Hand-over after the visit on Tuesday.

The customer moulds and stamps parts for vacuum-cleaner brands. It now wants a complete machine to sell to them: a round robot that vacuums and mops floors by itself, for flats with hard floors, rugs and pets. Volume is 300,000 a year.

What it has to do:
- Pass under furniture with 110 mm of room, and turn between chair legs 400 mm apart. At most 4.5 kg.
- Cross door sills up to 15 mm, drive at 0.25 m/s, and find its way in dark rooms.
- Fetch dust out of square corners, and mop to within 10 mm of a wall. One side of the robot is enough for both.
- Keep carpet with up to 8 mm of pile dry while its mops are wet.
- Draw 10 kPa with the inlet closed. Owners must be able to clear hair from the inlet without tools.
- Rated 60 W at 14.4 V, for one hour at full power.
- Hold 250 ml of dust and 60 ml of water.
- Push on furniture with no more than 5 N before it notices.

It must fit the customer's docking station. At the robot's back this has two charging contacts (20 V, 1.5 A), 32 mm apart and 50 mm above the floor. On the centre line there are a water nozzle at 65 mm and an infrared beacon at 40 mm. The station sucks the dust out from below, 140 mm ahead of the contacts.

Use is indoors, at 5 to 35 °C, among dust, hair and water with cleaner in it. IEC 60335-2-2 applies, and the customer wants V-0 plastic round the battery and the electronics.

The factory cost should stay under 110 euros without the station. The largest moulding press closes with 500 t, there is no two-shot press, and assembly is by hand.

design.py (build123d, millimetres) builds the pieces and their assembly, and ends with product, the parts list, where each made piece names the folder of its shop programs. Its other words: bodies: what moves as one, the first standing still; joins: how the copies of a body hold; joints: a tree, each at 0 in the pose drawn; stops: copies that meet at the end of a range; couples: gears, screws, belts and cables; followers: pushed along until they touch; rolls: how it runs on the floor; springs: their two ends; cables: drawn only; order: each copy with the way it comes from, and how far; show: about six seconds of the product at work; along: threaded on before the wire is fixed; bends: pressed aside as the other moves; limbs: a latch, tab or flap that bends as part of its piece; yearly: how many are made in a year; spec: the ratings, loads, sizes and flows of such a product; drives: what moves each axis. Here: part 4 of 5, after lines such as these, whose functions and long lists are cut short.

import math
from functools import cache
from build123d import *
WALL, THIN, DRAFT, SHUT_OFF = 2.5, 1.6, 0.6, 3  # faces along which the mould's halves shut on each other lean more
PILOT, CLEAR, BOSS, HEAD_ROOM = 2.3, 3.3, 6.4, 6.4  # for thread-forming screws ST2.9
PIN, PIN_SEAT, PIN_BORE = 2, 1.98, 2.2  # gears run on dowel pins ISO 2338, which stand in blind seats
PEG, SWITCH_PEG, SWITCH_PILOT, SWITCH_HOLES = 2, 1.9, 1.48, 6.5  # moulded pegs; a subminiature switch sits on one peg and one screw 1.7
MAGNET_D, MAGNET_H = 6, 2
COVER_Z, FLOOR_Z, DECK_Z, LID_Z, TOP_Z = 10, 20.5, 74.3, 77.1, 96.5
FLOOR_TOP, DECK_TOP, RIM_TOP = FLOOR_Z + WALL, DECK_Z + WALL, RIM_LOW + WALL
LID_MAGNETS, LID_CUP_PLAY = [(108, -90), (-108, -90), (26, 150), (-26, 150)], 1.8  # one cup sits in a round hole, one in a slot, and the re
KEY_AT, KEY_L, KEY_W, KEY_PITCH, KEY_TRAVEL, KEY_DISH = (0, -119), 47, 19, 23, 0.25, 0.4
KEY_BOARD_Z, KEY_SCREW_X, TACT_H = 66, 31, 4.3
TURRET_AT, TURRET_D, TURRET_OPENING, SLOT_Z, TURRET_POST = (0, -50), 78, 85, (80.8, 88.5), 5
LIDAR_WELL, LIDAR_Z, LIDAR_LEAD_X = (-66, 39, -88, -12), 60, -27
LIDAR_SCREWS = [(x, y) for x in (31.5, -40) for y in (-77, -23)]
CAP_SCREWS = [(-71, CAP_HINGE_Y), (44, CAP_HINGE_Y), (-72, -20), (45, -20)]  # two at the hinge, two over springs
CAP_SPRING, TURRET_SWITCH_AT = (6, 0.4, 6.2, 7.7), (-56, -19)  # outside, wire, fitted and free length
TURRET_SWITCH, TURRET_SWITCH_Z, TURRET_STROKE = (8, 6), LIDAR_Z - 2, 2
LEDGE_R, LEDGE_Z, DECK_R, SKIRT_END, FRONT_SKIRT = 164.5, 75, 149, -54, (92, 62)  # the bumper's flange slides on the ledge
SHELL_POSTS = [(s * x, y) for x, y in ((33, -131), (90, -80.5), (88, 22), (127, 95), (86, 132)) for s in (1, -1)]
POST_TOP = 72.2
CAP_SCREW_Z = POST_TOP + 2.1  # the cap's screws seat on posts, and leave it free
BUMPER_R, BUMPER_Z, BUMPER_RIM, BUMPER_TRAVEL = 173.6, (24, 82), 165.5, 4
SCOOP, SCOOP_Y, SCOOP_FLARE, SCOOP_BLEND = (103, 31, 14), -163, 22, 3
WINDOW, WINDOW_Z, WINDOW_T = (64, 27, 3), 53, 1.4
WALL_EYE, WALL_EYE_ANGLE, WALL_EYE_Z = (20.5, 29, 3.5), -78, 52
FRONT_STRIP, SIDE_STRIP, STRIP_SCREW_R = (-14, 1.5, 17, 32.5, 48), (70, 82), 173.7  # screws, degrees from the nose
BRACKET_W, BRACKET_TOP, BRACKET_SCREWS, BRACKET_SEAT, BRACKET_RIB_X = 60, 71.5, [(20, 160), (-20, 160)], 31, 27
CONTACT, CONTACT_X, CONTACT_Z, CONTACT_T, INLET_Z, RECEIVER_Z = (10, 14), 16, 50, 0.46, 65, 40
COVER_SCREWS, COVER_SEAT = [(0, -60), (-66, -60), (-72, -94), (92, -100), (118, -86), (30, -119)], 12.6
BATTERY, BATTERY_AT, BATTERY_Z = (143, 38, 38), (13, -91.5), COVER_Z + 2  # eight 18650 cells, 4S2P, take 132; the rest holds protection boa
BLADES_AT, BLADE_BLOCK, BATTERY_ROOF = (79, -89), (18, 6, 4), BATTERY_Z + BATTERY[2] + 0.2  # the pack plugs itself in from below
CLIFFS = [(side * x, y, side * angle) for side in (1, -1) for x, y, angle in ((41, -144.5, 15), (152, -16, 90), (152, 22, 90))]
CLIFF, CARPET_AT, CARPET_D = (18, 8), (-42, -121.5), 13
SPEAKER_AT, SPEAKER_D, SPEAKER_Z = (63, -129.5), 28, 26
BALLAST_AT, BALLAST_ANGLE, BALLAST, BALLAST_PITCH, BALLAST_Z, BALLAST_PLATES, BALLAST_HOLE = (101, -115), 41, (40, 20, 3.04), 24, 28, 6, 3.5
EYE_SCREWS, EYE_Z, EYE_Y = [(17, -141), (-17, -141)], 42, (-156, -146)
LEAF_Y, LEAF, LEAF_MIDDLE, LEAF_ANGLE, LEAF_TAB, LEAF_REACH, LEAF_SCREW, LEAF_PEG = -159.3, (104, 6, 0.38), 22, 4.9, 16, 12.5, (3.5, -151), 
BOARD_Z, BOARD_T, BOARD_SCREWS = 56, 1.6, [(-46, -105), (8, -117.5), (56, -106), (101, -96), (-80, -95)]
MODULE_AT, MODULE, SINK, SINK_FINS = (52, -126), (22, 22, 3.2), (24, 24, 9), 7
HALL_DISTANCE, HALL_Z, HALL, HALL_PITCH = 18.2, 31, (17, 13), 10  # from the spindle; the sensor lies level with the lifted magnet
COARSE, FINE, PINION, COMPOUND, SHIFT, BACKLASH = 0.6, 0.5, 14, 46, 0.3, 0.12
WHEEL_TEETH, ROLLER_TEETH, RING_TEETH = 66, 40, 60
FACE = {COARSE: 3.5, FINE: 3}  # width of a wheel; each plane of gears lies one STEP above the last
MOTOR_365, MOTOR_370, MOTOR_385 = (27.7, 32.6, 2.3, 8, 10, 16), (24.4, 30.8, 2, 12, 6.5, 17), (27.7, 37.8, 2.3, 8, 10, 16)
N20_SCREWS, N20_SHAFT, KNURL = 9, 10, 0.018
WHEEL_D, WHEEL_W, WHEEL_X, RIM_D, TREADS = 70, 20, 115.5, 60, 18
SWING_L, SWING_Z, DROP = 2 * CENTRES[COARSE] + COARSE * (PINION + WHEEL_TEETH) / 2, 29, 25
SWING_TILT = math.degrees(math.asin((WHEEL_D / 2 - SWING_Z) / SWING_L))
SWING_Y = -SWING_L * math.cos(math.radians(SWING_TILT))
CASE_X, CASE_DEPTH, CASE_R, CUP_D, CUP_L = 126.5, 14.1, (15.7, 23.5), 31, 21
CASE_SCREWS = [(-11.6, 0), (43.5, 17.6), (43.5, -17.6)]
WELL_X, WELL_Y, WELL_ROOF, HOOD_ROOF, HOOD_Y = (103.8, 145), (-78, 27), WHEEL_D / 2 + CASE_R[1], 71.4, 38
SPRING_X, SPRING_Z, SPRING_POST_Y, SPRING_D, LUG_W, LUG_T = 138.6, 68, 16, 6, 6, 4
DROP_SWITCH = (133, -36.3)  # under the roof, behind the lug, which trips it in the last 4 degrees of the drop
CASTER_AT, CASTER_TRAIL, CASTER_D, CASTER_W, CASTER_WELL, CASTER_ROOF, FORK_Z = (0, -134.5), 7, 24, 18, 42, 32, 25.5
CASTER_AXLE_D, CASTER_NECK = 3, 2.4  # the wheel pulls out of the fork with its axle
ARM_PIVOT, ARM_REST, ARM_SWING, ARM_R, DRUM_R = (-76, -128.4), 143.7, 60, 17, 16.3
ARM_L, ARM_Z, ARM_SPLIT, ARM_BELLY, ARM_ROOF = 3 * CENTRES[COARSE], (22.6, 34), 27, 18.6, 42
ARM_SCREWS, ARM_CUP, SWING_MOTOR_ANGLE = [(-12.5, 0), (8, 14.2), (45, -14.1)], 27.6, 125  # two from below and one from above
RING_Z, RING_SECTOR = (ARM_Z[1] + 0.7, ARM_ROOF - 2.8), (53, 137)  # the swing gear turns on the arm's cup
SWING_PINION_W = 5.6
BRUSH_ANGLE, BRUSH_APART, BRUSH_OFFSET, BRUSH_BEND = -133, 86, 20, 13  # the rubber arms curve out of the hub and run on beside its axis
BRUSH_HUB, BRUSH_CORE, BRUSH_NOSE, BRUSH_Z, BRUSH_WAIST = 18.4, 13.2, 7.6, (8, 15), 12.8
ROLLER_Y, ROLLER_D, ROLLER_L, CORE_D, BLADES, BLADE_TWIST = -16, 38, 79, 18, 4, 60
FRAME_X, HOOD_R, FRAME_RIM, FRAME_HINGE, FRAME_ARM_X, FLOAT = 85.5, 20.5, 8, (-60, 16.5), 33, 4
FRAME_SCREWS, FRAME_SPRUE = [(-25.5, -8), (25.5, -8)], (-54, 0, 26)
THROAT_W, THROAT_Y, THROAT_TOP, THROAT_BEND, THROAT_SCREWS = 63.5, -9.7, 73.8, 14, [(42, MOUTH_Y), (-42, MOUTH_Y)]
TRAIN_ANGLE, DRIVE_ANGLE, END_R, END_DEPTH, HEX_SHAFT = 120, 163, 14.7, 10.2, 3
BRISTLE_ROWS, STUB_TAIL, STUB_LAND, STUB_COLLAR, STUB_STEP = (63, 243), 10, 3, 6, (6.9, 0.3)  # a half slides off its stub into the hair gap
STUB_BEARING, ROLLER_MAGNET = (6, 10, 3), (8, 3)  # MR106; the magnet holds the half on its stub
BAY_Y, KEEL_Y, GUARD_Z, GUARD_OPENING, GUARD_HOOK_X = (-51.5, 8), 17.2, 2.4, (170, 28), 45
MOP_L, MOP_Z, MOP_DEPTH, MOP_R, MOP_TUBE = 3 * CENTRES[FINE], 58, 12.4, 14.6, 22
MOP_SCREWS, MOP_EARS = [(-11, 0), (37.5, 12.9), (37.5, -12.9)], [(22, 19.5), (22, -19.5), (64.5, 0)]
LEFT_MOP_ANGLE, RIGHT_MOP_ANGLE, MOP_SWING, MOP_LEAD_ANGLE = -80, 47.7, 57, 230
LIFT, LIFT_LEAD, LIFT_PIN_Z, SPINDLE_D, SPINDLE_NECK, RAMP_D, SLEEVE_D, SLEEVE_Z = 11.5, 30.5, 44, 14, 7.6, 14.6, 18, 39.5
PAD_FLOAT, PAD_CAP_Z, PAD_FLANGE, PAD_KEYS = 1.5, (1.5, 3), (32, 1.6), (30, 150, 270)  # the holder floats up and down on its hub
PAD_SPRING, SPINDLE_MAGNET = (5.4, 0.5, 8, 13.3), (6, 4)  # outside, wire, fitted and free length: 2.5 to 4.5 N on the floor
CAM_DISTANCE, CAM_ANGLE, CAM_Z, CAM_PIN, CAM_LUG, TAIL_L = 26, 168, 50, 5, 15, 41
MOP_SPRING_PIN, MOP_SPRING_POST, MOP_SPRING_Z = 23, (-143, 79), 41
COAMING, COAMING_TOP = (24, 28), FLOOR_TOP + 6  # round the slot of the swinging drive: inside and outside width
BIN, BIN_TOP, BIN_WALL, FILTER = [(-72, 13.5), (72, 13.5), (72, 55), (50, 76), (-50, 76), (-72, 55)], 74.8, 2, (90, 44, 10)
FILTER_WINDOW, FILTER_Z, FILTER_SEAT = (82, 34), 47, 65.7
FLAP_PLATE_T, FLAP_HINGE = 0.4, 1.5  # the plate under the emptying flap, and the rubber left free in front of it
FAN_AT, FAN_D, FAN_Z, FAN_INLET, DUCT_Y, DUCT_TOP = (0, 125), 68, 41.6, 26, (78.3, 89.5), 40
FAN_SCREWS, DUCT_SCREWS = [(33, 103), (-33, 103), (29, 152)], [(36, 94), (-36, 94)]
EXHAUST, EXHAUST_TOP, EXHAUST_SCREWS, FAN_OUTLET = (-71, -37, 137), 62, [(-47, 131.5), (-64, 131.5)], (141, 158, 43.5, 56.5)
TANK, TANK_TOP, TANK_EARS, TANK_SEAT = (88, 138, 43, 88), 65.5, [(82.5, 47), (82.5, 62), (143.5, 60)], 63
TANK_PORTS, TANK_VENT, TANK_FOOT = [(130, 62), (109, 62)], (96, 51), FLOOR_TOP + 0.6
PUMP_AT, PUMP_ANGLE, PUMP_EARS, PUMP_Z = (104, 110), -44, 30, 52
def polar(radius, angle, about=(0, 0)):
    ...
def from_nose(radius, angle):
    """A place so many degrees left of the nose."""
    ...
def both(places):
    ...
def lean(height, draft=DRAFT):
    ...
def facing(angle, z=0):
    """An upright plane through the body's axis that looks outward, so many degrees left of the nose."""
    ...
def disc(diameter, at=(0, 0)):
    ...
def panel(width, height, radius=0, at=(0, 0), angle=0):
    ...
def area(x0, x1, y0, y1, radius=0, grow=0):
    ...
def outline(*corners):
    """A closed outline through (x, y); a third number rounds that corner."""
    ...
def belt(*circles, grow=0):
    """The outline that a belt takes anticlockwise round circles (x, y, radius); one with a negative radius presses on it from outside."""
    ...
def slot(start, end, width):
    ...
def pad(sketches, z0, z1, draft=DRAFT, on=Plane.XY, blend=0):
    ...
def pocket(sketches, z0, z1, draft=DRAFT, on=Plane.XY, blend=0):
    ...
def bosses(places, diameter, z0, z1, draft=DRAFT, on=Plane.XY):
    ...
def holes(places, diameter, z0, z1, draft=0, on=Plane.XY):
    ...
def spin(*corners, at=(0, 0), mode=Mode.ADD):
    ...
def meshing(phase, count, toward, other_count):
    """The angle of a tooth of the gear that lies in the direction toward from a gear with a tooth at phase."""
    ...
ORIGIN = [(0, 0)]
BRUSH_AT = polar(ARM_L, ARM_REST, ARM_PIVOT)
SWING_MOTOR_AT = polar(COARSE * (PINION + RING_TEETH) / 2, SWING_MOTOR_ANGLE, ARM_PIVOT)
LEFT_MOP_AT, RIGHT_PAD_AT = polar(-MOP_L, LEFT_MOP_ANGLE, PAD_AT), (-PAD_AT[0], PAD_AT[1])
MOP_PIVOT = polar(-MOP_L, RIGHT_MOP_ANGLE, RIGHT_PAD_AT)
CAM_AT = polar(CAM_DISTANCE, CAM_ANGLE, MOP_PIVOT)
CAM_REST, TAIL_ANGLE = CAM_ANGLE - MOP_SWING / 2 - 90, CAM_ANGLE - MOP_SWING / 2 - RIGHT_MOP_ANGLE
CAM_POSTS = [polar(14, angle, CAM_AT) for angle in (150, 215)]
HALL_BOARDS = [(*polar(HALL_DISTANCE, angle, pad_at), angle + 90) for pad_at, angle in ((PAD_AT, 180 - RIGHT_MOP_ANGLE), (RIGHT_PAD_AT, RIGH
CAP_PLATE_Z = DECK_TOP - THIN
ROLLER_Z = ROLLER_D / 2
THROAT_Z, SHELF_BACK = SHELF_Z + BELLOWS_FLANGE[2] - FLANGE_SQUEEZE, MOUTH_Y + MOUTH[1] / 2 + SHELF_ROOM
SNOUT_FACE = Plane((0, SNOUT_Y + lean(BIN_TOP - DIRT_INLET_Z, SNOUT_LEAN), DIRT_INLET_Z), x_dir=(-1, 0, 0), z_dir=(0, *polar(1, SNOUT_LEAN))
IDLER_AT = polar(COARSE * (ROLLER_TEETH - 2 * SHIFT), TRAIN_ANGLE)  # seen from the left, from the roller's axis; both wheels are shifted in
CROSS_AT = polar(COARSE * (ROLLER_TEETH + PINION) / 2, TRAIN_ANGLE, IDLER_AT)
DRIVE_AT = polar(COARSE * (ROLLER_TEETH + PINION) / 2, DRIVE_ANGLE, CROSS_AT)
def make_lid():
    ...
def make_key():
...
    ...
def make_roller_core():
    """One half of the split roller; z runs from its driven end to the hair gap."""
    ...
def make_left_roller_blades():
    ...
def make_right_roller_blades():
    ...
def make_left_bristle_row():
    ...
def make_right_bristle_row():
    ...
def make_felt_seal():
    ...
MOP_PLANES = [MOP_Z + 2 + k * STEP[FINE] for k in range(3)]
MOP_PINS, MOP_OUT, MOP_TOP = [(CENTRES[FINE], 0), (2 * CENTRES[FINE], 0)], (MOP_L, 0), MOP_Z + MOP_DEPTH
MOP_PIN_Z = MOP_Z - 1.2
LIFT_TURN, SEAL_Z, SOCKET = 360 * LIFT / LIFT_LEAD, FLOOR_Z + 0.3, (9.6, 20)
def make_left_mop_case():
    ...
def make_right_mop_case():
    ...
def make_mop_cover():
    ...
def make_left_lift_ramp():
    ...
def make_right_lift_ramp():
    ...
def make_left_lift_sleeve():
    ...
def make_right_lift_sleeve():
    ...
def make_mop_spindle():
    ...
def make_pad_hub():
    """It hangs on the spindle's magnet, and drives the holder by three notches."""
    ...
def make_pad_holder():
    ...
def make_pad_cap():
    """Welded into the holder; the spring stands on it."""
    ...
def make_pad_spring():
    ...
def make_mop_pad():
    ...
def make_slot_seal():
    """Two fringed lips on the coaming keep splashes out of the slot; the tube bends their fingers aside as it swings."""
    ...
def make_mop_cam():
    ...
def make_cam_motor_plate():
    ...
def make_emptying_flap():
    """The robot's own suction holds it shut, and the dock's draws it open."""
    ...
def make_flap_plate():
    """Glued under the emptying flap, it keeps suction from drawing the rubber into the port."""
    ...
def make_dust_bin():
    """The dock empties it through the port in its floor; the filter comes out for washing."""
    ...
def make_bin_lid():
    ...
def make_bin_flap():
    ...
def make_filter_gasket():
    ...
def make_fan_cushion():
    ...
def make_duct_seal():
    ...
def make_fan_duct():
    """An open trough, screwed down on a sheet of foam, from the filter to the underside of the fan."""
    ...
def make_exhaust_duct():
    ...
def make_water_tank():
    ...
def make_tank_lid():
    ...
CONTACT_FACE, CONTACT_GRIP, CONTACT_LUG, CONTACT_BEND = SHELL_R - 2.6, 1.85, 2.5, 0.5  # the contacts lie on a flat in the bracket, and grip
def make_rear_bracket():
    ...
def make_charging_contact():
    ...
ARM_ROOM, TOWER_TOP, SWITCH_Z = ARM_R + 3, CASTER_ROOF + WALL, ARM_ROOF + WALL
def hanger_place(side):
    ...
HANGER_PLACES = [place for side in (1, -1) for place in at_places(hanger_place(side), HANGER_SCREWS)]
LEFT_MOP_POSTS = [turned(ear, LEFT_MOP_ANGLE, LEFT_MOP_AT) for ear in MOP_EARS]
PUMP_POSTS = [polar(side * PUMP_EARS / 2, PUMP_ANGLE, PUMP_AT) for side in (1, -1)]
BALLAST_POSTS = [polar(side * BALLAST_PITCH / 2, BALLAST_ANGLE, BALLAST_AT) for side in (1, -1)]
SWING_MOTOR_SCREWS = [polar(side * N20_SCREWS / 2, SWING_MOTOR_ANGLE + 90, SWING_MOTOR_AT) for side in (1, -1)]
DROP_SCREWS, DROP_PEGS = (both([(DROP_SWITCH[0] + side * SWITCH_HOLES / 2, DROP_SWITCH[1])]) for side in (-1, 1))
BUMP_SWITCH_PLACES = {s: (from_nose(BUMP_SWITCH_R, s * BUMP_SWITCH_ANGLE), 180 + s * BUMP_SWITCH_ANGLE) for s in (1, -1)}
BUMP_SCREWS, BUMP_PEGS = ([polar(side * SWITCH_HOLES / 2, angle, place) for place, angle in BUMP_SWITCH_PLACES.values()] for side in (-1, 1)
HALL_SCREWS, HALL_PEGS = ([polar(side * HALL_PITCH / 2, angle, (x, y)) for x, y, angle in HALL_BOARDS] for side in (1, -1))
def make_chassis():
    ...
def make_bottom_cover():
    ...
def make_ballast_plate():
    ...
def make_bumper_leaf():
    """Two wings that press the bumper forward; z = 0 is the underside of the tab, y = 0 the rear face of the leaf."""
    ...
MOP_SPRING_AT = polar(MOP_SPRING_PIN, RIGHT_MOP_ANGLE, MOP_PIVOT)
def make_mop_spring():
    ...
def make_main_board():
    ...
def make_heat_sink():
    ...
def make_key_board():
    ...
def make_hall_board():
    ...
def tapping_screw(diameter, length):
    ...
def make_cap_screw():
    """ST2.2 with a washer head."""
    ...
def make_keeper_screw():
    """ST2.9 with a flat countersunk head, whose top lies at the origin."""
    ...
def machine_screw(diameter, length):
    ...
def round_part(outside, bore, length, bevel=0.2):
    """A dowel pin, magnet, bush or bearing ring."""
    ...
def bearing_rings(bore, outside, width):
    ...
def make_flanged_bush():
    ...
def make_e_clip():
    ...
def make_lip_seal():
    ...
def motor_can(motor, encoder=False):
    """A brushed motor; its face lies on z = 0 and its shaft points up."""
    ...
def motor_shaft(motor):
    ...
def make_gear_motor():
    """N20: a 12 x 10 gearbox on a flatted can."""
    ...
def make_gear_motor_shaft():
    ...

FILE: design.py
SWITCH_HINGE, SWITCH_T, LEVER_L, LEVER_LIFT, LEVER_TRAVEL = (-5.4, 5.3), 5.8, 12, 25, 22  # subminiature detector switch 13 x 6


@cache
def make_switch_case():
    with BuildPart() as case:
        pad(area(-6.4, 6.4, -1.5, 5, 0.4), 0, SWITCH_T, 0)
        pad([panel(0.5, 3.5, at=(x, -3.25)) for x in (-5.08, 0, 5.08)], 2.3, 3.5, 0)
        pad(disc(2, SWITCH_HINGE), 0, SWITCH_T, 0)
        pocket([disc(1.3, SWITCH_HINGE), area(SWITCH_HINGE[0] - 0.2, -3, 5, 7)], 1.2, 4.6, 0)
        holes(both([(SWITCH_HOLES / 2, 0)]), PEG, 0, SWITCH_T)
    return case.part


@cache
def make_switch_lever():
    with BuildPart() as lever:
        pad([disc(1.2, SWITCH_HINGE), panel(LEVER_L, 0.3, at=polar(LEVER_L / 2, LEVER_LIFT, SWITCH_HINGE), angle=LEVER_LIFT)], 1.3, 4.5, 0)
    return lever.part


@cache
def make_tact_switch():
    with BuildPart() as body:
        pad(panel(6, 6), 0, 3.5, 0)
        pad([panel(9, 0.7, at=(0, y)) for y in (2.25, -2.25)], 0, 0.3, 0)
        holes(ORIGIN, 3.6, 3.5, 2 - KEY_TRAVEL)
    return body.part


@cache
def make_tact_button():
    with BuildPart() as button:
        bosses(ORIGIN, 3.5, 2, TACT_H, 0)
    return button.part


@cache
def socket(pins, pitch=2):
    """A keyed JST socket with its plug in it; the pins lie along x."""
    length = (pins - 1) * pitch + 3.9
    with BuildPart() as housing:
        pad(area(-length / 2, length / 2, -2.8, 1.7), 0, 6, 0)
        pad(area(0.3 - length / 2, length / 2 - 0.3, -1.7, 1.4), 6, 7.6, 0)
        pocket(panel(max(length - 4, 2), 1, at=(0, 1.7)), 2, 6, 0)  # key slot
    return housing.part


@cache
def make_navigation_module():
    length, width, height = MODULE
    with BuildPart() as module:
        pad(panel(length, width), 0, 1, 0)
        pad(panel(length - 3, width - 3, 1), 1, height, 0)  # shield
    return module.part


@cache
def make_battery():
    length, width, height = BATTERY
    with BuildPart() as pack:
        pad(panel(width, height, 8, (0, height / 2)), -length / 2, length / 2, 0, Plane.YZ)
        fillet(pack.faces().filter_by(Axis.X).edges(), 2)
        pocket(panel(BLADE_BLOCK[0] + 2, BLADE_BLOCK[1] + 1, 1, (BLADES_AT[0] - BATTERY_AT[0], BLADES_AT[1] - BATTERY_AT[1]), 90), height, height - BLADE_BLOCK[2], 0)  # socket
    return pack.part


def snap_in_body(length, width, below, above):
    """A block with a flange and two barbs, for a slot in a wall whose underside lies at z = 0."""
    pad(panel(length, width, 1), -below, WALL + above, 0)
    pad(panel(length + 3, width - 2), WALL, WALL + 1.5, 0)
    for s in (1, -1):
        pad(outline((s * length / 2, -3), (s * (length / 2 + 0.5), -0.05), (s * length / 2, -0.05)), -2, 2, 0, Plane.XZ)


PLUNGER_TOP = CAP_PLATE_Z - TURRET_SWITCH_Z - 0.1


@cache
def make_turret_switch():
    top = PLUNGER_TOP - TURRET_STROKE - 0.3
    with BuildPart() as switch:
        snap_in_body(*TURRET_SWITCH, 3, top - WALL)
        holes(ORIGIN, 2.5, top, PLUNGER_TOP - 7 - TURRET_STROKE)
    return switch.part


@cache
def make_battery_connector():
    length, width, depth = BLADE_BLOCK
    with BuildPart() as connector:
        snap_in_body(length, width, depth + 0.2, 3)
    return connector.part


LIDAR_HEAD = (68, 76.4, TOP_Z - 4)  # diameter, foot, top


@cache
def make_lidar_base():
    (x, y), motor = TURRET_AT, polar(48, 180, TURRET_AT)
    with BuildPart() as base:
        pad(belt((x, y, 35), (*motor, 14)), LIDAR_Z + 0.3, DECK_Z - 3, 0)
        bosses([TURRET_AT], 70, DECK_Z - 3, DECK_Z, 0)
        bosses([motor], 20, DECK_Z - 3, DECK_Z - 1, 0)  # guard over the motor's pulley
        pad([slot(place, ((place[0] + x) / 2, (place[1] + y) / 2), 8) for place in LIDAR_SCREWS], LIDAR_Z + 6, LIDAR_Z + 8, 0)
        holes(LIDAR_SCREWS, CLEAR, LIDAR_Z, DECK_Z)
        holes([TURRET_AT], 32.1, DECK_Z, DECK_Z - 7)
    return base.part


@cache
def make_lidar_head():
    diameter, foot, top = LIDAR_HEAD
    with BuildPart() as head:
        spin((0, DECK_Z - 6.95), (16, DECK_Z - 6.95), (16, foot), (diameter / 2, foot), (diameter / 2, top, 2), (0, top))
        pocket([disc(5, (-12, 0)), disc(7, (10, 0))], diameter / 2, diameter / 2 - 5, 0, facing(150, sum(SLOT_Z) / 2))  # laser and lens
    return head.part


@cache
def make_fan_housing():
    (y0, y1, z0, z1), radius = FAN_OUTLET, FAN_D / 2
    with BuildPart() as fan:
        spin((0, FAN_Z), (radius, FAN_Z, 3), (radius, z1 + 0.5, 5), (17, z1 + 0.5), (15, z1 + 9), (0, z1 + 9), at=FAN_AT)
        pad(area(y0, y1, z0, z1, 2), EXHAUST[1] + 0.1, FAN_AT[0] - 4, 0, Plane.YZ)
        pad([slot(place, ((place[0] + FAN_AT[0]) / 2, (place[1] + FAN_AT[1]) / 2), 8) for place in FAN_SCREWS], FAN_Z, FAN_Z + 1.4, 0)
        bosses(FAN_SCREWS, 7, DUCT_TOP, FAN_Z, 0)
        pad(panel(30, 30, 6, FAN_AT), z1 + 9, z1 + 10.6, 0)  # driver board
        spin((0, FAN_Z + 1.5), (radius - 1.5, FAN_Z + 1.5, 1.5), (radius - 1.5, z1 - 1, 3.5), (0, z1 - 1), at=FAN_AT, mode=Mode.SUBTRACT)
        pocket(area(y0, y1, z0, z1, 2, -1.5), EXHAUST[1], FAN_AT[0] - 6, 0, Plane.YZ)
        holes([FAN_AT], FAN_INLET - 2, FAN_Z, FAN_Z + 2)
        holes([FAN_AT], 20.1, z1 - 1, z1 + 7)
        holes(FAN_SCREWS, CLEAR, DUCT_TOP, FAN_Z + 2)
    return fan.part


@cache
def make_fan_impeller():
    top = FAN_OUTLET[3]
    with BuildPart() as impeller:
        bosses(ORIGIN, 20, top - 4, top + 6.95, 0)  # outer rotor of the motor
        bosses(ORIGIN, 54, top - 5, top - 4, 0)
        pad([panel(18, 0.9, at=polar(20, angle), angle=angle - 50) for angle in range(0, 360, 40)], top - 5, top - 11, 0)
    return impeller.part


PUMP_PORTS, PUMP_PORT_Z = [((7, 0), -46), ((-5, -4), 179), ((-3, 6), 182)], PUMP_Z + 18.5  # one inlet and two outlets: place, heading


@cache
def make_pump():
    with BuildPart() as pump:
        bosses(ORIGIN, 20, PUMP_Z - 27, PUMP_Z, 0)
        pad(slot((-PUMP_EARS / 2, 0), (PUMP_EARS / 2, 0), 8), PUMP_Z, PUMP_Z + 2, 0)
        bosses(ORIGIN, 23, PUMP_Z, PUMP_Z + 14, 0)
        for place, heading in PUMP_PORTS:
            bosses([place], 5, PUMP_Z + 14, PUMP_PORT_Z + 2.4, 0)
            bosses(ORIGIN, 3.4, 0, 8, 0, Plane((*place, PUMP_PORT_Z), z_dir=polar(1, heading)))
        holes(both([(PUMP_EARS / 2, 0)]), CLEAR, PUMP_Z, PUMP_Z + 2)
    return pump.part


@cache
def make_hose_elbow():
    with BuildPart() as elbow:
        bosses(ORIGIN, 4, -5, 0, 0)
        bosses(ORIGIN, 6, 0, 5.8, 0)
        pad(disc(3.4, (0, 3.4)), 0, 9, 0, Plane.YZ)
        holes(ORIGIN, 1.8, -5, 4.4)
        pocket(disc(1.7, (0, 3.4)), 0, 9, 0, Plane.YZ)
    return elbow.part


@cache
def make_inlet_valve():
    with BuildPart() as valve:
        spin((1, -8), (1.7, -8), (1.7, -3), (3, -3), (3, 0), (4, 0), (4, 1.6), (2.4, 1.6), (1, 0))
    return valve.part


@cache
def make_dock_receiver():
    with BuildPart() as receiver:
        spin((0, -5), (3, -5), (3, 0), (3.8, 0), (3.8, 1.8, 1.5), (0, 1.8))
    return receiver.part


FILTER_PACK = (FILTER[0] - 6, FILTER[1] - 6, FILTER[2] - 3)


@cache
def make_filter():
    width, height, depth = FILTER_PACK
    with BuildPart() as pleats:
        pad(panel(width, height), 0, depth, 0)
        pocket([panel(2, height - 2, at=(4 * k, 0)) for k in range(-10, 11)], 0, depth - 1, 0)
    return pleats.part


@cache
def make_filter_frame():
    width, height, depth = FILTER
    with BuildPart() as frame:
        pad(panel(width + 0.7, height + 0.7, 2.3) - panel(*FILTER_PACK[:2]), 0, depth, 0)  # squeezed by an eighth in its socket
        pad(panel(3, height), FILTER_PACK[2], depth, 0)  # grip
    return frame.part


@cache
def make_obstacle_module():
    with BuildPart() as module:
        pad(area(-30, 30, *EYE_Y, 2), EYE_Z, EYE_Z + 23, 0)
        pad([slot(place, (place[0], EYE_Y[1] - 3), 7) for place in EYE_SCREWS], EYE_Z, EYE_Z + 2, 0)
        holes(EYE_SCREWS, CLEAR, EYE_Z, EYE_Z + 2)
        holes([(-23, 0), (0, 0), (23, 0)], 8, -EYE_Y[0], -EYE_Y[0] - 1.5, 0, facing(0, WINDOW_Z))  # two line lasers and the camera
    return module.part


@cache
def make_wall_sensor():
    width, height, _ = WALL_EYE
    with BuildPart() as sensor:
        pad(panel(width - 4.6, height - 5.6, 2), 1.3, -3.2, 0)
        pad(panel(width - 2.4, height - 3.4, 2), -3.2, -6.4, 0)
    return sensor.part


@cache
def make_cliff_sensor():
    below = FLOOR_Z - COVER_Z - 4
    with BuildPart() as sensor:
        snap_in_body(*CLIFF, below, 5)
        holes(both([(4, 0)]), 5, -below, 1 - below)  # emitter and receiver
    return sensor.part


@cache
def make_carpet_sensor():
    with BuildPart() as sensor:
        spin((0, COVER_Z + 3), (CARPET_D / 2, COVER_Z + 3), (CARPET_D / 2, FLOOR_TOP), (CARPET_D / 2 + 1, FLOOR_TOP), (CARPET_D / 2 + 1, FLOOR_TOP + 3), (0, FLOOR_TOP + 3))
    return sensor.part


@cache
def make_speaker():
    with BuildPart() as speaker:
        spin((0, 2), (SPEAKER_D / 2 - 2, 0.4), (SPEAKER_D / 2 - 2, 0), (SPEAKER_D / 2, 0), (SPEAKER_D / 2, 2.4), (7, 3.2), (7, 5), (0, 5))
    return speaker.part


# Where the modules stand. Side 1 is the left one, and comes first.

SIDES = (1, -1)


def upright(place, z, angle=0):
    return Pos(*place[:2], z) * Rot(0, 0, angle)


def inverted(place, z, angle=0):
    return upright(place, z, angle) * Rot(180, 0, 0)


SWING_ARM = {s: Plane((s * CASE_X, SWING_Y, SWING_Z), x_dir=(0, *polar(1, SWING_TILT)), z_dir=(s, 0, 0)).location for s in SIDES}
WHEEL = {s: SWING_ARM[s] * upright(AXLE, 0, s * 180 / WHEEL_TEETH) for s in SIDES}
DROP_SWITCHES = {1: inverted(DROP_SWITCH, WELL_ROOF), -1: upright((-DROP_SWITCH[0], DROP_SWITCH[1]), WELL_ROOF - SWITCH_T, 180)}
BUMP_SWITCHES = {s: upright(place, SWITCH_Z, angle) for s, (place, angle) in BUMP_SWITCH_PLACES.items()}
CASTER = Pos(*CASTER_AT)
CASTER_AXLE = CASTER * Plane.YZ.location * Pos(CASTER_TRAIL, CASTER_D / 2)

BRUSH_ARM_AT, BRUSH = upright(ARM_PIVOT, 0, ARM_REST), upright(BRUSH_AT, 0, BRUSH_ANGLE)
SWING_MOTOR = inverted(SWING_MOTOR_AT, SWITCH_Z, SWING_MOTOR_ANGLE + 90)

ROLLER = Pos(0, ROLLER_Y, ROLLER_Z)
END = {s: ROLLER * Pos(s * FRAME_X) * Plane.YZ.location for s in SIDES}
IDLER_PHASE = meshing(0, PINION, TRAIN_ANGLE + 180, ROLLER_TEETH)
ROLLER_PHASE = meshing(IDLER_PHASE, ROLLER_TEETH, TRAIN_ANGLE + 180, ROLLER_TEETH)
DRIVE_PHASE = meshing(180 / ROLLER_TEETH, ROLLER_TEETH, DRIVE_ANGLE, PINION)


def in_end(side, place, z, angle=0):
    """A place in the roller's end case, with z pointing outward."""
    return END[side] * (upright if side == 1 else inverted)(place, side * z, angle)


ROLLER_HALF = {s: in_end(s, (0, 0), -1, ROLLER_PHASE) * Rot(180, 0, 0) for s in SIDES}
ROLLER_MOTOR = in_end(1, DRIVE_AT, 0, DRIVE_ANGLE)

MOP = {1: upright(LEFT_MOP_AT, 0, LEFT_MOP_ANGLE), -1: upright(MOP_PIVOT, 0, RIGHT_MOP_ANGLE)}
PAD = {s: MOP[s] * Pos(*MOP_OUT) for s in SIDES}
CAM, CAM_MOTOR = upright(CAM_AT, 0, CAM_REST), upright(CAM_AT, CAM_Z, 90)
MOP_SPRING_WAY = (Vector(*MOP_SPRING_POST) - Vector(*MOP_SPRING_AT)).normalized()
MOP_SPRING_FOOT = Plane(Vector(*MOP_SPRING_AT, MOP_SPRING_Z) + 1.9 * MOP_SPRING_WAY, z_dir=MOP_SPRING_WAY).location
WHEEL_SPRING_FOOT = {s: Pos(s * SPRING_X, SWING_Y + LUG_W / 2, SPRING_Z) * Rot(-90, 0, 0) for s in SIDES}

WALL_EYE_AT = facing(WALL_EYE_ANGLE, WALL_EYE_Z).offset(LEDGE_R + 0.4).location
KEYS = [Pos(x, y, KEY_BOARD_Z + BOARD_T) for x, y in both([(KEY_PITCH / 2, KEY_AT[1])])]
STRIP_SCREWS = [from_nose(STRIP_SCREW_R, angle) for angle in (*FRONT_STRIP, *SIDE_STRIP, *(-angle for angle in SIDE_STRIP))]


def at_rear(z, y=CONTACT_FACE):
    return facing(180, z).offset(y).location


# Sockets on the main board: ways, pitch, place, angle
SOCKETS = {"Battery": (7, 2.5, (68, -98), 0), "Fan": (4, 2.5, (102.4, -113.8), 46), "Roller": (2, 2, (32, -96), 0),
           "Left wheel": (6, 2, (88, -114), 0), "Left mop": (2, 2, (118, -95), 0), "Pump": (3, 2, (109.5, -95), 0), "Left sensor": (10, 2, (82, -128.5), 31.7), "Rear": (4, 2, (85, -95.5), 180),
           "Right wheel": (6, 2, (-92, -96), 0), "Right mop": (2, 2, (-51, -96), 0), "Cam": (2, 2, (-59, -96), 0), "Right sensor": (10, 2, (-44, -139.5), 180),
           "Brush": (2, 2, (-53.5, -128), 90), "Swing": (2, 2, (-53.5, -118), 90), "Eye": (5, 2, (0, -139.5), 180),
           "Wall": (4, 2, (-33, -96), 0), "Turret": (2, 2.5, (-22.5, -96), 0), "Lidar": (5, 2, (-11, -96), 0), "Key": (4, 2, (21, -96), 0)}  # the last four lie under the hatch
SOCKET_AT = {name: upright(place, BOARD_Z + BOARD_T, angle) for name, (ways, pitch, place, angle) in SOCKETS.items()}
TWO_WAY, FOUR_WAY, FIVE_WAY = ([name for name, (ways, pitch, place, angle) in SOCKETS.items() if (ways, pitch) == (count, 2) and name != "Roller"] for count in (2, 4, 5))  # what runs on 5 V has three or five ways, and fits no other socket

if __name__ == "__main__":
    assembly = Compound(children=[
        Pos() * make_chassis(),  # Chassis-1
        Pos() * make_bottom_cover(),  # Bottom cover-1
        *[inverted(place, COVER_SEAT) * tapping_screw(2.9, 9.5) for place in COVER_SCREWS],  # Cover screw
        Pos() * make_upper_shell(),  # Upper shell-1
        *[upright(place, POST_TOP + 2) * tapping_screw(2.9, 9.5) for place in SHELL_POSTS],  # Shell screw
        *[upright(place, LID_Z - 2 * MAGNET_H) * round_part(MAGNET_D, 0, MAGNET_H) for place in LID_MAGNETS],  # Deck magnet
        Pos() * make_lid(),  # Lid-1
        *[upright(place, LID_Z - MAGNET_H) * round_part(MAGNET_D, 0, MAGNET_H) for place in LID_MAGNETS],  # Lid magnet
        Pos() * make_key(),  # Key-1
        Pos() * make_turret_cap(),  # Turret cap-1
        *[upright(place, CAP_SCREW_Z) * make_cap_screw() for place in CAP_SCREWS],  # Cap screw
        *[upright(place, POST_TOP - CAP_SPRING[2]) * make_cap_spring() for place in CAP_SCREWS[2:]],  # Cap spring
        upright(TURRET_SWITCH_AT, TURRET_SWITCH_Z) * make_turret_switch(),  # Turret switch-1
        upright(TURRET_SWITCH_AT, TURRET_SWITCH_Z + PLUNGER_TOP - 7) * round_part(2.4, 0, 7, 0.6),  # Turret switch plunger-1
        Pos() * make_lidar_base(),  # Lidar base-1
        Pos(*TURRET_AT) * make_lidar_head(),  # Lidar head-1
        *[upright(place, LIDAR_Z + 8) * tapping_screw(2.9, 9.5) for place in LIDAR_SCREWS],  # Lidar screw

        Pos() * make_bumper(),  # Bumper-1
        facing(0, WINDOW_Z).offset(-SCOOP_Y - 1.1).location * make_front_window(),  # Front window-1
        Pos() * make_front_bumper_strip(),  # Front bumper strip-1
        *[Rot(0, 0, angle) * make_side_bumper_strip() for angle in (0, -sum(SIDE_STRIP))],  # Side bumper strip
        *[inverted(place, BUMPER_Z[0] - 2.3) * tapping_screw(2.2, 6.5) for place in STRIP_SCREWS],  # Strip screw
        Pos(0, LEAF_Y, TOWER_TOP) * make_bumper_leaf(),  # Bumper leaf-1
        upright(LEAF_SCREW, TOWER_TOP + LEAF[2]) * tapping_screw(2.2, 6.5),  # Leaf screw-1
        *[BUMP_SWITCHES[s] * make_switch_case() for s in SIDES],  # Bumper switch
        *[BUMP_SWITCHES[s] * make_switch_lever() for s in SIDES],  # Bumper switch lever
        *[upright(place, SWITCH_Z + SWITCH_T) * tapping_screw(1.7, 10) for place in BUMP_SCREWS],  # Bumper switch screw

        SWING_ARM[1] * make_left_wheel_case(),  # Left wheel case-1
        SWING_ARM[-1] * make_right_wheel_case(),  # Right wheel case-1
        *[SWING_ARM[s] * make_wheel_case_cover() for s in SIDES],  # Wheel case cover
        *[SWING_ARM[s] * upright(place, CASE_DEPTH + THIN) * tapping_screw(2.2, 6.5) for s in SIDES for place in CASE_SCREWS],  # Wheel case screw
        *[SWING_ARM[s] * motor_can(MOTOR_365, True) for s in SIDES],  # Wheel motor
        *[SWING_ARM[s] * motor_shaft(MOTOR_365) for s in SIDES],  # Wheel motor shaft
        *[SWING_ARM[s] * upright(place, 2) * machine_screw(2.5, 5) for s in SIDES for place in motor_screws(MOTOR_365)],  # Wheel motor screw
        *[SWING_ARM[s] * Pos(0, 0, CASE_PLANES[0]) * make_wheel_pinion() for s in SIDES],  # Wheel pinion
        *[SWING_ARM[s] * upright(place, PIN_FOOT) * round_part(PIN, 0, 14) for s in SIDES for place in CASE_PINS],  # Wheel gear pin
        *[SWING_ARM[s] * upright(place, z) * make_coarse_compound_gear() for s in SIDES for place, z in zip(CASE_PINS, CASE_PLANES)],  # Wheel compound gear
        *[WHEEL[s] * Pos(0, 0, CASE_PLANES[2]) * make_wheel_gear() for s in SIDES],  # Wheel gear
        *[WHEEL[s] * make_wheel_axle() for s in SIDES],  # Wheel axle
        *[WHEEL[s] * Pos(0, 0, z) * bearing_rings(6, 13, 5)[0] for s in SIDES for z in AXLE_BEARINGS],  # Wheel bearing inner ring
        *[WHEEL[s] * Pos(0, 0, z) * bearing_rings(6, 13, 5)[1] for s in SIDES for z in AXLE_BEARINGS],  # Wheel bearing outer ring
        *[WHEEL[s] * Pos(0, 0, WHEEL_MIDDLE) * make_wheel_hub() for s in SIDES],  # Wheel hub
        *[WHEEL[s] * Pos(0, 0, WHEEL_MIDDLE) * make_tyre() for s in SIDES],  # Tyre
        *[WHEEL[s] * inverted((0, 0), WHEEL_MIDDLE - WHEEL_W / 2 + 2.4) * machine_screw(3, 6) for s in SIDES],  # Hub screw
        *[hanger_place(s) * make_wheel_hanger() for s in SIDES],  # Wheel hanger
        *[upright(place, WELL_ROOF + WALL) * tapping_screw(2.9, 9.5) for place in HANGER_PLACES],  # Hanger screw
        *[WHEEL_SPRING_FOOT[s] * make_wheel_spring() for s in SIDES],  # Wheel spring
        *[DROP_SWITCHES[s] * make_switch_case() for s in SIDES],  # Drop switch
        *[DROP_SWITCHES[s] * make_switch_lever() for s in SIDES],  # Drop switch lever
        *[inverted(place, WELL_ROOF - SWITCH_T) * tapping_screw(1.7, 10) for place in DROP_SCREWS],  # Drop switch screw

        CASTER * make_caster_fork(),  # Caster fork-1
        CASTER * make_caster_stem(),  # Caster stem-1
        CASTER_AXLE * make_caster_wheel(),  # Caster wheel-1
        CASTER_AXLE * Pos(0, 0, -12) * round_part(CASTER_AXLE_D, 0, 24),  # Caster axle-1
        CASTER * Pos(0, 0, CASTER_ROOF) * make_flanged_bush(),  # Caster bush-1
        CASTER * Pos(0, 0, CASTER_ROOF + 8.1) * make_e_clip(),  # Caster clip-1

        BRUSH_ARM_AT * make_brush_arm_top(),  # Brush arm top-1
        BRUSH_ARM_AT * make_brush_arm_bottom(),  # Brush arm bottom-1
        *[BRUSH_ARM_AT * inverted(place, ARM_SPLIT - 2) * tapping_screw(2.2, 6.5) for place in ARM_SCREWS[:2]],  # Short brush arm screw
        BRUSH_ARM_AT * upright(ARM_SCREWS[2], ARM_Z[1]) * tapping_screw(2.2, 13),  # Long brush arm screw-1
        BRUSH_ARM_AT * inverted((0, 0), ARM_Z[1]) * motor_can(MOTOR_370),  # Brush motor-1
        BRUSH_ARM_AT * inverted((0, 0), ARM_Z[1]) * motor_shaft(MOTOR_370),  # Brush motor shaft-1
        *[BRUSH_ARM_AT * inverted(place, ARM_Z[1] - THIN) * machine_screw(2.5, 5) for place in motor_screws(MOTOR_370)],  # Brush motor screw
        BRUSH_ARM_AT * Pos(0, 0, ARM_PLANES[0]) * make_brush_pinion(),  # Brush pinion-1
        BRUSH_ARM_AT * upright(ARM_PINS[0], ARM_PIN_TOP - ARM_PIN_L[0]) * round_part(PIN, 0, ARM_PIN_L[0]),  # Short brush gear pin-1
        BRUSH_ARM_AT * upright(ARM_PINS[1], ARM_PIN_TOP - ARM_PIN_L[1]) * round_part(PIN, 0, ARM_PIN_L[1]),  # Long brush gear pin-1
        *[BRUSH_ARM_AT * inverted(place, z + FACE[COARSE]) * make_coarse_compound_gear() for place, z in zip(ARM_PINS, ARM_PLANES)],  # Brush compound gear
        BRUSH * Pos(0, 0, ARM_PLANES[2]) * make_brush_gear(),  # Brush gear-1
        BRUSH * make_brush_spindle(),  # Brush spindle-1
        *[BRUSH * Pos(0, 0, z) * round_part(8, 4, 4) for z in (ARM_PLANES[0] - 0.2, ARM_BELLY + THIN - 4)],  # Brush bush
        BRUSH * make_side_brush(),  # Side brush-1
        BRUSH * make_brush_hub(),  # Brush hub-1
        *[BRUSH * tuft_place(k) * make_bristle_tuft() for k in (0, 1)],  # Bristle tuft
        BRUSH * inverted((0, 0), BRUSH_Z[0] + 1.6) * machine_screw(2, 6),  # Brush screw-1
        SWING_MOTOR * make_gear_motor(),  # Swing motor-1
        SWING_MOTOR * Rot(0, 0, 90) * make_gear_motor_shaft(),  # Swing motor shaft-1
        SWING_MOTOR * upright((0, 0), SWITCH_Z - RING_Z[0] - SWING_PINION_W, 90) * make_swing_pinion(),  # Swing pinion-1
        Pos(*ARM_PIVOT) * make_swing_gear(),  # Swing gear-1
        Pos(*ARM_PIVOT) * make_brush_arm_spring(),  # Brush arm spring-1
        *[inverted(place, ARM_ROOF) * machine_screw(1.6, 5) for place in SWING_MOTOR_SCREWS],  # Swing motor screw

        ROLLER * make_roller_frame(),  # Roller frame-1
        ROLLER * make_roller_guard(),  # Roller guard-1
        Pos(0, ROLLER_Y + GUARD_OPENING[1] / 2 + 3, GUARD_Z - 1.5) * make_guard_lip(),  # Guard lip-1
        END[1] * make_left_end_case(),  # Left end case-1
        END[-1] * make_right_end_case(),  # Right end case-1
        END[1] * make_left_end_cover(),  # Left end cover-1
        END[-1] * make_right_end_cover(),  # Right end cover-1
        *[in_end(s, place, 2) * tapping_screw(2.2, 6.5) for s in SIDES for place in FRAME_SCREWS],  # End case screw
        *[in_end(s, place, END_DEPTH + THIN) * tapping_screw(2.2, 6.5) for s in SIDES for place in END_SCREWS],  # End cover screw
        ROLLER_MOTOR * motor_can(MOTOR_385),  # Roller motor-1
        ROLLER_MOTOR * motor_shaft(MOTOR_385),  # Roller motor shaft-1

        *[ROLLER_MOTOR * upright(place, 2) * machine_screw(2.5, 5) for place in motor_screws(MOTOR_385)],  # Roller motor screw
        in_end(1, DRIVE_AT, END_PLANES[0], DRIVE_PHASE) * make_roller_pinion(),  # Roller pinion-1
        in_end(1, CROSS_AT, 0) * make_cross_gear(),  # Cross gear-1
        in_end(-1, CROSS_AT, 0) * make_cross_pinion(),  # Cross pinion-1
        in_end(1, CROSS_AT, -FRAME_X) * make_cross_shaft(),  # Cross shaft-1
        *[in_end(s, IDLER_AT, PIN_FOOT) * round_part(PIN, 0, 10) for s in SIDES],  # Idler pin
        *[in_end(s, IDLER_AT, END_PLANES[1], IDLER_PHASE) * make_idler_gear() for s in SIDES],  # Idler gear
        *[in_end(s, (0, 0), END_PLANES[1], ROLLER_PHASE) * make_roller_gear() for s in SIDES],  # Roller gear
        *[in_end(s, (0, 0), 0, ROLLER_PHASE) * make_roller_stub() for s in SIDES],  # Roller stub
        *[in_end(s, (0, 0), z) * bearing_rings(*STUB_BEARING)[0] for s in SIDES for z in (STUB_COLLAR - STUB_BEARING[2], END_DEPTH)],  # Roller bearing inner ring
        *[in_end(s, (0, 0), z) * bearing_rings(*STUB_BEARING)[1] for s in SIDES for z in (STUB_COLLAR - STUB_BEARING[2], END_DEPTH)],  # Roller bearing outer ring
        *[in_end(s, (0, 0), -1) * make_felt_seal() for s in SIDES],  # Felt seal
        *[ROLLER_HALF[s] * make_roller_core() for s in SIDES],  # Roller core
        *[ROLLER_HALF[s] * Pos(0, 0, STUB_TAIL) * round_part(ROLLER_MAGNET[0], 0, ROLLER_MAGNET[1]) for s in SIDES],  # Roller magnet
        ROLLER_HALF[1] * make_left_roller_blades(),  # Left roller blades-1
        ROLLER_HALF[-1] * make_right_roller_blades(),  # Right roller blades-1
        *[ROLLER_HALF[1] * Rot(0, 0, angle) * make_left_bristle_row() for angle in BRISTLE_ROWS],  # Left bristle row
        *[ROLLER_HALF[-1] * Rot(0, 0, angle) * make_right_bristle_row() for angle in BRISTLE_ROWS],  # Right bristle row

        MOP[1] * make_left_mop_case(),  # Left mop case-1
        MOP[-1] * make_right_mop_case(),  # Right mop case-1
        *[upright(place, MOP_TOP) * tapping_screw(2.9, 9.5) for place in LEFT_MOP_POSTS],  # Mop case screw
        *[MOP[s] * make_mop_cover() for s in SIDES],  # Mop cover
        *[MOP[s] * upright(place, MOP_TOP + THIN) * tapping_screw(2.2, 6.5) for s in SIDES for place in MOP_SCREWS],  # Mop cover screw
        *[MOP[s] * Pos(0, 0, MOP_Z) * motor_can(MOTOR_370) for s in SIDES],  # Mop motor
        *[MOP[s] * Pos(0, 0, MOP_Z) * motor_shaft(MOTOR_370) for s in SIDES],  # Mop motor shaft
        *[MOP[s] * upright(place, MOP_Z + THIN) * machine_screw(2.5, 5) for s in SIDES for place in motor_screws(MOTOR_370)],  # Mop motor screw
        *[MOP[s] * Pos(0, 0, MOP_PLANES[2]) * make_mop_pinion() for s in SIDES],  # Mop pinion
        *[MOP[s] * upright(place, MOP_PIN_Z) * round_part(PIN, 0, 14) for s in SIDES for place in MOP_PINS],  # Mop gear pin
        *[MOP[s] * inverted(place, z + FACE[FINE]) * make_fine_compound_gear() for s in SIDES for place, z in zip(MOP_PINS, MOP_PLANES[::-1])],  # Mop compound gear
        PAD[1] * make_left_lift_sleeve(),  # Left lift sleeve-1
        PAD[-1] * make_right_lift_sleeve(),  # Right lift sleeve-1
        PAD[1] * make_left_lift_ramp(),  # Left lift ramp-1
        PAD[-1] * make_right_lift_ramp(),  # Right lift ramp-1
        *[PAD[s] * make_mop_spindle() for s in SIDES],  # Mop spindle
        *[PAD[s] * Pos(-7, 0, LIFT_PIN_Z) * Rot(0, 90, 0) * round_part(PIN, 0, 14) for s in SIDES],  # Lift pin
        *[PAD[s] * Pos(0, 0, SOCKET[1]) * round_part(SPINDLE_MAGNET[0], 0, SPINDLE_MAGNET[1]) for s in SIDES],  # Spindle magnet
        *[PAD[s] * Pos(0, 0, SEAL_Z) * make_lip_seal() for s in SIDES],  # Lip seal
        *[PAD[s] * make_pad_holder() for s in SIDES],  # Pad holder
        *[PAD[s] * make_pad_hub() for s in SIDES],  # Pad hub
        *[PAD[s] * make_pad_cap() for s in SIDES],  # Pad cap
        *[PAD[s] * Pos(0, 0, PAD_CAP_Z[1]) * make_pad_spring() for s in SIDES],  # Pad spring
        *[PAD[s] * Pos(0, 0, SOCKET[1]) * make_keeper_screw() for s in SIDES],  # Keeper screw
        *[PAD[s] * make_mop_pad() for s in SIDES],  # Mop pad
        CAM * make_mop_cam(),  # Mop cam-1
        CAM_MOTOR * make_gear_motor(),  # Cam motor-1
        CAM * Pos(0, 0, CAM_Z) * make_gear_motor_shaft(),  # Cam motor shaft-1
        upright(CAM_AT, CAM_Z) * make_cam_motor_plate(),  # Cam motor plate-1
        *[CAM_MOTOR * Pos(s * N20_SCREWS / 2, 0, THIN) * machine_screw(1.6, 4) for s in SIDES],  # Cam motor screw
        *[upright(place, CAM_Z + THIN) * tapping_screw(2.9, 9.5) for place in CAM_POSTS],  # Cam plate screw
        MOP_SPRING_FOOT * make_mop_spring(),  # Mop spring-1
        Pos(0, 0, COAMING_TOP) * make_slot_seal(),  # Slot seal-1

        Pos() * make_bellows(),  # Bellows-1
        Pos() * make_suction_throat(),  # Suction throat-1
        *[upright(place, THROAT_Z + THIN) * tapping_screw(2.2, 6.5) for place in THROAT_SCREWS],  # Throat screw
        SNOUT_FACE.offset(THROAT_SEAT).location * make_inlet_gasket(),  # Inlet gasket-1
        Pos() * make_dust_bin(),  # Dust bin-1
        Pos() * make_bin_lid(),  # Bin lid-1
        Pos(0, 0, FLOOR_TOP) * make_emptying_flap(),  # Emptying flap-1
        Pos(0, 0, FLOOR_TOP - FLAP_PLATE_T) * make_flap_plate(),  # Flap plate-1
        SNOUT_FACE.offset(BIN_WALL).location * Pos(0, 0.2) * make_bin_flap(),  # Bin flap-1
        at_rear(FILTER_Z, FILTER_SEAT) * make_filter(),  # Filter-1
        at_rear(FILTER_Z, FILTER_SEAT) * make_filter_frame(),  # Filter frame-1
        Pos(0, DUCT_Y[0] + lean(FILTER_Z - DUCT_TOP + 2), FILTER_Z) * Rot(90, 0, 0) * make_filter_gasket(),  # Filter gasket-1
        Pos(0, 0, FLOOR_TOP) * make_duct_seal(),  # Duct seal-1
        Pos() * make_fan_duct(),  # Fan duct-1
        *[upright(place, DUCT_TOP) * tapping_screw(2.9, 9.5) for place in DUCT_SCREWS],  # Duct screw
        upright(FAN_AT, DUCT_TOP) * make_fan_cushion(),  # Fan cushion-1
        Pos() * make_fan_housing(),  # Fan housing-1
        Pos(*FAN_AT) * make_fan_impeller(),  # Fan impeller-1
        *[upright(place, FAN_Z + 1.4) * tapping_screw(2.9, 13) for place in FAN_SCREWS],  # Fan screw
        Pos() * make_exhaust_duct(),  # Exhaust duct-1
        *[upright(place, EXHAUST_TOP) * tapping_screw(2.9, 9.5) for place in EXHAUST_SCREWS],  # Exhaust screw
        Pos() * make_water_tank(),  # Water tank-1
        Pos() * make_tank_lid(),  # Tank lid-1
        upright(TANK_VENT, TANK_TOP + THIN) * round_part(8, 0, 0.3, 0.05),  # Vent membrane-1
        *[upright(place, TANK_TOP) * tapping_screw(2.9, 9.5) for place in TANK_EARS],  # Tank screw
        *[upright(place, TANK_TOP + THIN, 90) * make_hose_elbow() for place in TANK_PORTS],  # Hose elbow
        upright(PUMP_AT, 0, PUMP_ANGLE) * make_pump(),  # Pump-1
        *[upright(place, PUMP_Z + 2) * tapping_screw(2.9, 9.5) for place in PUMP_POSTS],  # Pump screw
        Pos() * make_rear_bracket(),  # Rear bracket-1
        *[upright(place, BRACKET_SEAT + 2.2) * tapping_screw(2.9, 9.5) for place in BRACKET_SCREWS],  # Bracket screw
        *[at_rear(CONTACT_Z) * Pos(s * CONTACT_X, 0) * make_charging_contact() for s in SIDES],  # Charging contact
        at_rear(INLET_Z) * make_inlet_valve(),  # Inlet valve-1
        at_rear(RECEIVER_Z) * make_dock_receiver(),  # Dock receiver-1

        upright(BATTERY_AT, BATTERY_Z) * make_battery(),  # Battery-1
        upright(BLADES_AT, BATTERY_ROOF, 90) * make_battery_connector(),  # Battery connector-1
        *[upright(BALLAST_AT, BALLAST_Z + k * BALLAST[2], BALLAST_ANGLE) * make_ballast_plate() for k in range(BALLAST_PLATES)],  # Ballast plate
        *[upright(place, BALLAST_Z + BALLAST_PLATES * BALLAST[2]) * tapping_screw(2.9, 25) for place in BALLAST_POSTS],  # Ballast screw
        Pos(0, 0, BOARD_Z) * make_main_board(),  # Main board-1
        *[upright(place, BOARD_Z + BOARD_T) * tapping_screw(2.2, 6.5) for place in BOARD_SCREWS],  # Board screw
        SOCKET_AT["Battery"] * socket(*SOCKETS["Battery"][:2]),  # Battery socket-1
        SOCKET_AT["Fan"] * socket(*SOCKETS["Fan"][:2]),  # Fan socket-1
        SOCKET_AT["Roller"] * socket(2),  # Roller socket-1
        SOCKET_AT["Pump"] * socket(3),  # Pump socket-1
        SOCKET_AT["Turret"] * socket(*SOCKETS["Turret"][:2]),  # Turret socket-1
        upright(MODULE_AT, BOARD_Z + BOARD_T) * make_navigation_module(),  # Navigation module-1
        upright(MODULE_AT, BOARD_Z + BOARD_T + MODULE[2]) * make_heat_sink(),  # Heat sink-1
        *[SOCKET_AT[name] * socket(2) for name in TWO_WAY],  # Two-way socket
        *[SOCKET_AT[name] * socket(4) for name in FOUR_WAY],  # Four-way socket
        *[SOCKET_AT[name] * socket(5) for name in FIVE_WAY],  # Five-way socket
        *[SOCKET_AT[name] * socket(6) for name in ("Left wheel", "Right wheel")],  # Wheel socket
        *[SOCKET_AT[name] * socket(10) for name in ("Left sensor", "Right sensor")],  # Sensor socket
        upright(KEY_AT, KEY_BOARD_Z) * make_key_board(),  # Key board-1
        *[inverted(place, KEY_BOARD_Z) * tapping_screw(2.2, 6.5) for place in both([(KEY_SCREW_X, KEY_AT[1])])],  # Key board screw
        *[place * make_tact_switch() for place in KEYS],  # Key switch
        *[place * make_tact_button() for place in KEYS],  # Key switch button
        *[upright((x, y), HALL_Z, angle) * make_hall_board() for x, y, angle in HALL_BOARDS],  # Hall board
        *[upright(place, HALL_Z + BOARD_T) * tapping_screw(2.2, 6.5) for place in HALL_SCREWS],  # Hall board screw
        Pos() * make_obstacle_module(),  # Obstacle module-1
        *[upright(place, EYE_Z + 2) * tapping_screw(2.9, 9.5) for place in EYE_SCREWS],  # Obstacle module screw
        WALL_EYE_AT * make_wall_sensor_bezel(),  # Wall sensor bezel-1
        WALL_EYE_AT * make_wall_sensor(),  # Wall sensor-1
        *[upright((x, y), FLOOR_Z, angle) * make_cliff_sensor() for x, y, angle in CLIFFS],  # Cliff sensor
        Pos(*CARPET_AT) * make_carpet_sensor(),  # Carpet sensor-1
        upright(SPEAKER_AT, SPEAKER_Z) * make_speaker(),  # Speaker-1
    ])

# The product

HAND = {1: "Left", -1: "Right"}
X, Y, UP, DOWN = [1, 0, 0], [0, 1, 0], [0, 0, 1], [0, 0, -1]
WHITE, BLACK, GREY, LIGHT_GREY, NATURAL, STEEL = "#f6f6f3 plastic", "black plastic", "#55585c plastic", "#c6c8ca plastic", "#ece8dc plastic", "zinc steel"
STAGE = -COMPOUND / PINION


def copies(name, *numbers):
    return [f"{name}-{number}" for number in numbers]


def every(name, count):
    return copies(name, *range(1, count + 1))


def of(side, name, count=1):
    """The copies that belong to the left or the right module."""
    first = 1 if side == 1 else count + 1
    return copies(name, *range(first, first + count))


def one(side, name):
    return of(side, name)[0]


def handed(side, name):
    return f"{HAND[side]} {name}-1"


def its(side, name):
    return f"{HAND[side].lower()} {name}"


def point(location, *at):
    return [round(value, 3) for value in (location * Pos(*at)).position]


def way(location, *along):
    return [round(value, 5) for value in (location * Pos(*along)).position - location.position]


def made(material, finish, *names, **more):
    return {name: {"folder": name.lower().replace(" ", "_"), "material": material, "finish": finish, **more} for name in names}


def bought(what, *names, **more):
    return {name: {"bought": what, **more} for name in names}


def tapped(diameter, pitch, places, start, end):
    return [{"male": False, "d": diameter, "pitch": pitch, "from": [*place, start], "to": [*place, end]} for place in places]


def self_tapping(diameter, pitch, start, end):
    return [{"male": True, "d": diameter, "pitch": -pitch, "from": [0, 0, start], "to": [0, 0, end]}]


def motor(what, name, threads, grams):
    return {**bought(what, name, material="steel", finish=STEEL, grams=grams, threads=threads), **bought(what, f"{name} shaft", material="steel", finish="stainless steel")}


def can_threads(sizes):
    return tapped(2.5, 0.45, motor_screws(sizes), 0, -4)


def hinge(name, on, at, axis, **more):
    return {"name": name, "type": "hinge", "on": on, "moves": name, "at": at, "axis": axis, **more}


def slide(name, at, axis, travel, **more):
    return {"name": name, "type": "slide", "on": "body", "moves": name, "at": at, "axis": axis, "range": [0, travel], **more}


def mesh(follows, drive, ratio, *between):
    return {"follows": follows, "drive": drive, "ratio": ratio, "between": list(between)}


def drive(joint, by, rated, peak, rpm, **more):
    return {"joint": joint, "by": by, "rated": rated, "peak": peak, "speed": 6 * rpm, **more}


def put(names, source=UP, travel=30, **more):
    return {"put": [names] if isinstance(names, str) else names, "from": source, "travel": travel, **more}


def fit(name, steps, source=UP, travel=90):
    """Build a group aside, and put it in."""
    return [{"group": name, "steps": steps}, put(f"@{name}", source, travel)]


def first(*names):
    return {"put": list(names)}


def wheel_steps(s):
    out, inward = [s, 0, 0], [-s, 0, 0]
    rings = list(zip(of(s, "Wheel bearing inner ring", 2), of(s, "Wheel bearing outer ring", 2)))
    return [first(handed(s, "wheel case")), put(of(s, "Wheel gear pin", 2), out),
            *fit(its(s, "axle"), [first(one(s, "Wheel axle")), put(list(rings[1]), inward, 40)], out, 40), put(list(rings[0]), inward),
            put([one(s, "Wheel motor"), one(s, "Wheel motor shaft")], inward, 40), put(of(s, "Wheel motor screw", 2), out), put(one(s, "Wheel pinion"), out),
            *[put(gear, out) for gear in of(s, "Wheel compound gear", 2)], put(one(s, "Wheel gear"), out),
            put(one(s, "Wheel case cover"), out), put(of(s, "Wheel case screw", 3), out),
            *fit(its(s, "tyred hub"), [first(one(s, "Wheel hub")), put(one(s, "Tyre"), out)], inward, 40), put(one(s, "Hub screw"), inward), put(one(s, "Wheel hanger"), inward, 50)]


def end_steps(s):
    out, inward = [s, 0, 0], [-s, 0, 0]
    rings = [list(pair) for pair in zip(of(s, "Roller bearing inner ring", 2), of(s, "Roller bearing outer ring", 2))]
    motor_end = [put(["Roller motor-1", "Roller motor shaft-1"], inward), put(every("Roller motor screw", 2), out), put("Roller pinion-1", out), put("Cross gear-1", out)]
    return [first(handed(s, "end case")), put(one(s, "Idler pin"), out), put(rings[0], out), *(motor_end if s == 1 else [put("Cross pinion-1", out)]),
            put(one(s, "Idler gear"), out), put(one(s, "Roller stub"), out, 40), put(one(s, "Roller gear"), out), put(rings[1], out),
            put(handed(s, "end cover"), out), put(of(s, "End cover screw", 3), out), put(one(s, "Felt seal"), inward)]


def roller_steps(s):
    """A half goes up into the frame and then outward onto its stub, as it does when it is changed."""
    rows = [put(row, way(ROLLER_HALF[s], *polar(1, angle + s * BLADE_TWIST / 2)), 30) for row, angle in zip(every(f"{HAND[s]} bristle row", 2), BRISTLE_ROWS)]
    return [{"group": its(s, "roller half"), "steps": [first(one(s, "Roller core")), put(handed(s, "roller blades"), [-s, 0, 0], 90), put(one(s, "Roller magnet"), [-s, 0, 0], 80), *rows]},
            {"put": ["@" + its(s, "roller half")], "path": [[-s * (STUB_TAIL + 0.3), 0, 0], [0, 0, -50]]}]


def pad_steps(s):
    return [first(one(s, "Pad holder")), put(one(s, "Pad hub"), DOWN), put(one(s, "Pad spring"), DOWN), put(one(s, "Pad cap"), DOWN), put(one(s, "Keeper screw")), put(one(s, "Mop pad"), DOWN)]


def mop_steps(s):
    lift = [first(one(s, "Mop spindle")), put(one(s, "Spindle magnet"), DOWN), put(handed(s, "lift ramp")), put(one(s, "Lift pin"), way(PAD[s], 1, 0)), put(handed(s, "lift sleeve"))]
    return [first(handed(s, "mop case")), put(one(s, "Lip seal"), DOWN), put(of(s, "Mop gear pin", 2)), put([one(s, "Mop motor"), one(s, "Mop motor shaft")], DOWN, 60),
            put(of(s, "Mop motor screw", 2)), *fit(its(s, "lift"), lift), *[put(gear) for gear in of(s, "Mop compound gear", 2)[::-1]], put(one(s, "Mop pinion")),
            put(one(s, "Mop cover")), put(of(s, "Mop cover screw", 3))]


N20, N20_THREADS = "N20 gear motor 12 V 1 W, 60 rpm", tapped(1.6, 0.35, both([(N20_SCREWS / 2, 0)]), 0, -3)
MICROSWITCH, TACT = "lever detector switch 13 x 6, 30 V 0.1 A, trips 0.7 to 1.3 into a stroke of 4.4", "sealed tact switch 6 x 6, 32 V 50 mA"
PUSH_SWITCH = "snap-in plunger switch 8 x 6, 30 V 0.1 A, trips 0.3 to 0.7 into a stroke of 2"
HEPA = "pleated E11 filter 90 x 44 x 10 in a rubber frame"
LIDAR, FAN = "laser distance scanner 5 V 2 W with its motor", "brushless vacuum fan motor 14.4 V 45 W, 12 kPa at 48000 rpm, with its driver"

PIECES = {
    **made("ABS", WHITE, "Lid", "Front bumper strip", "Side bumper strip"),
    **made("PC-ABS", WHITE, "Brush arm top", "Brush arm bottom"),
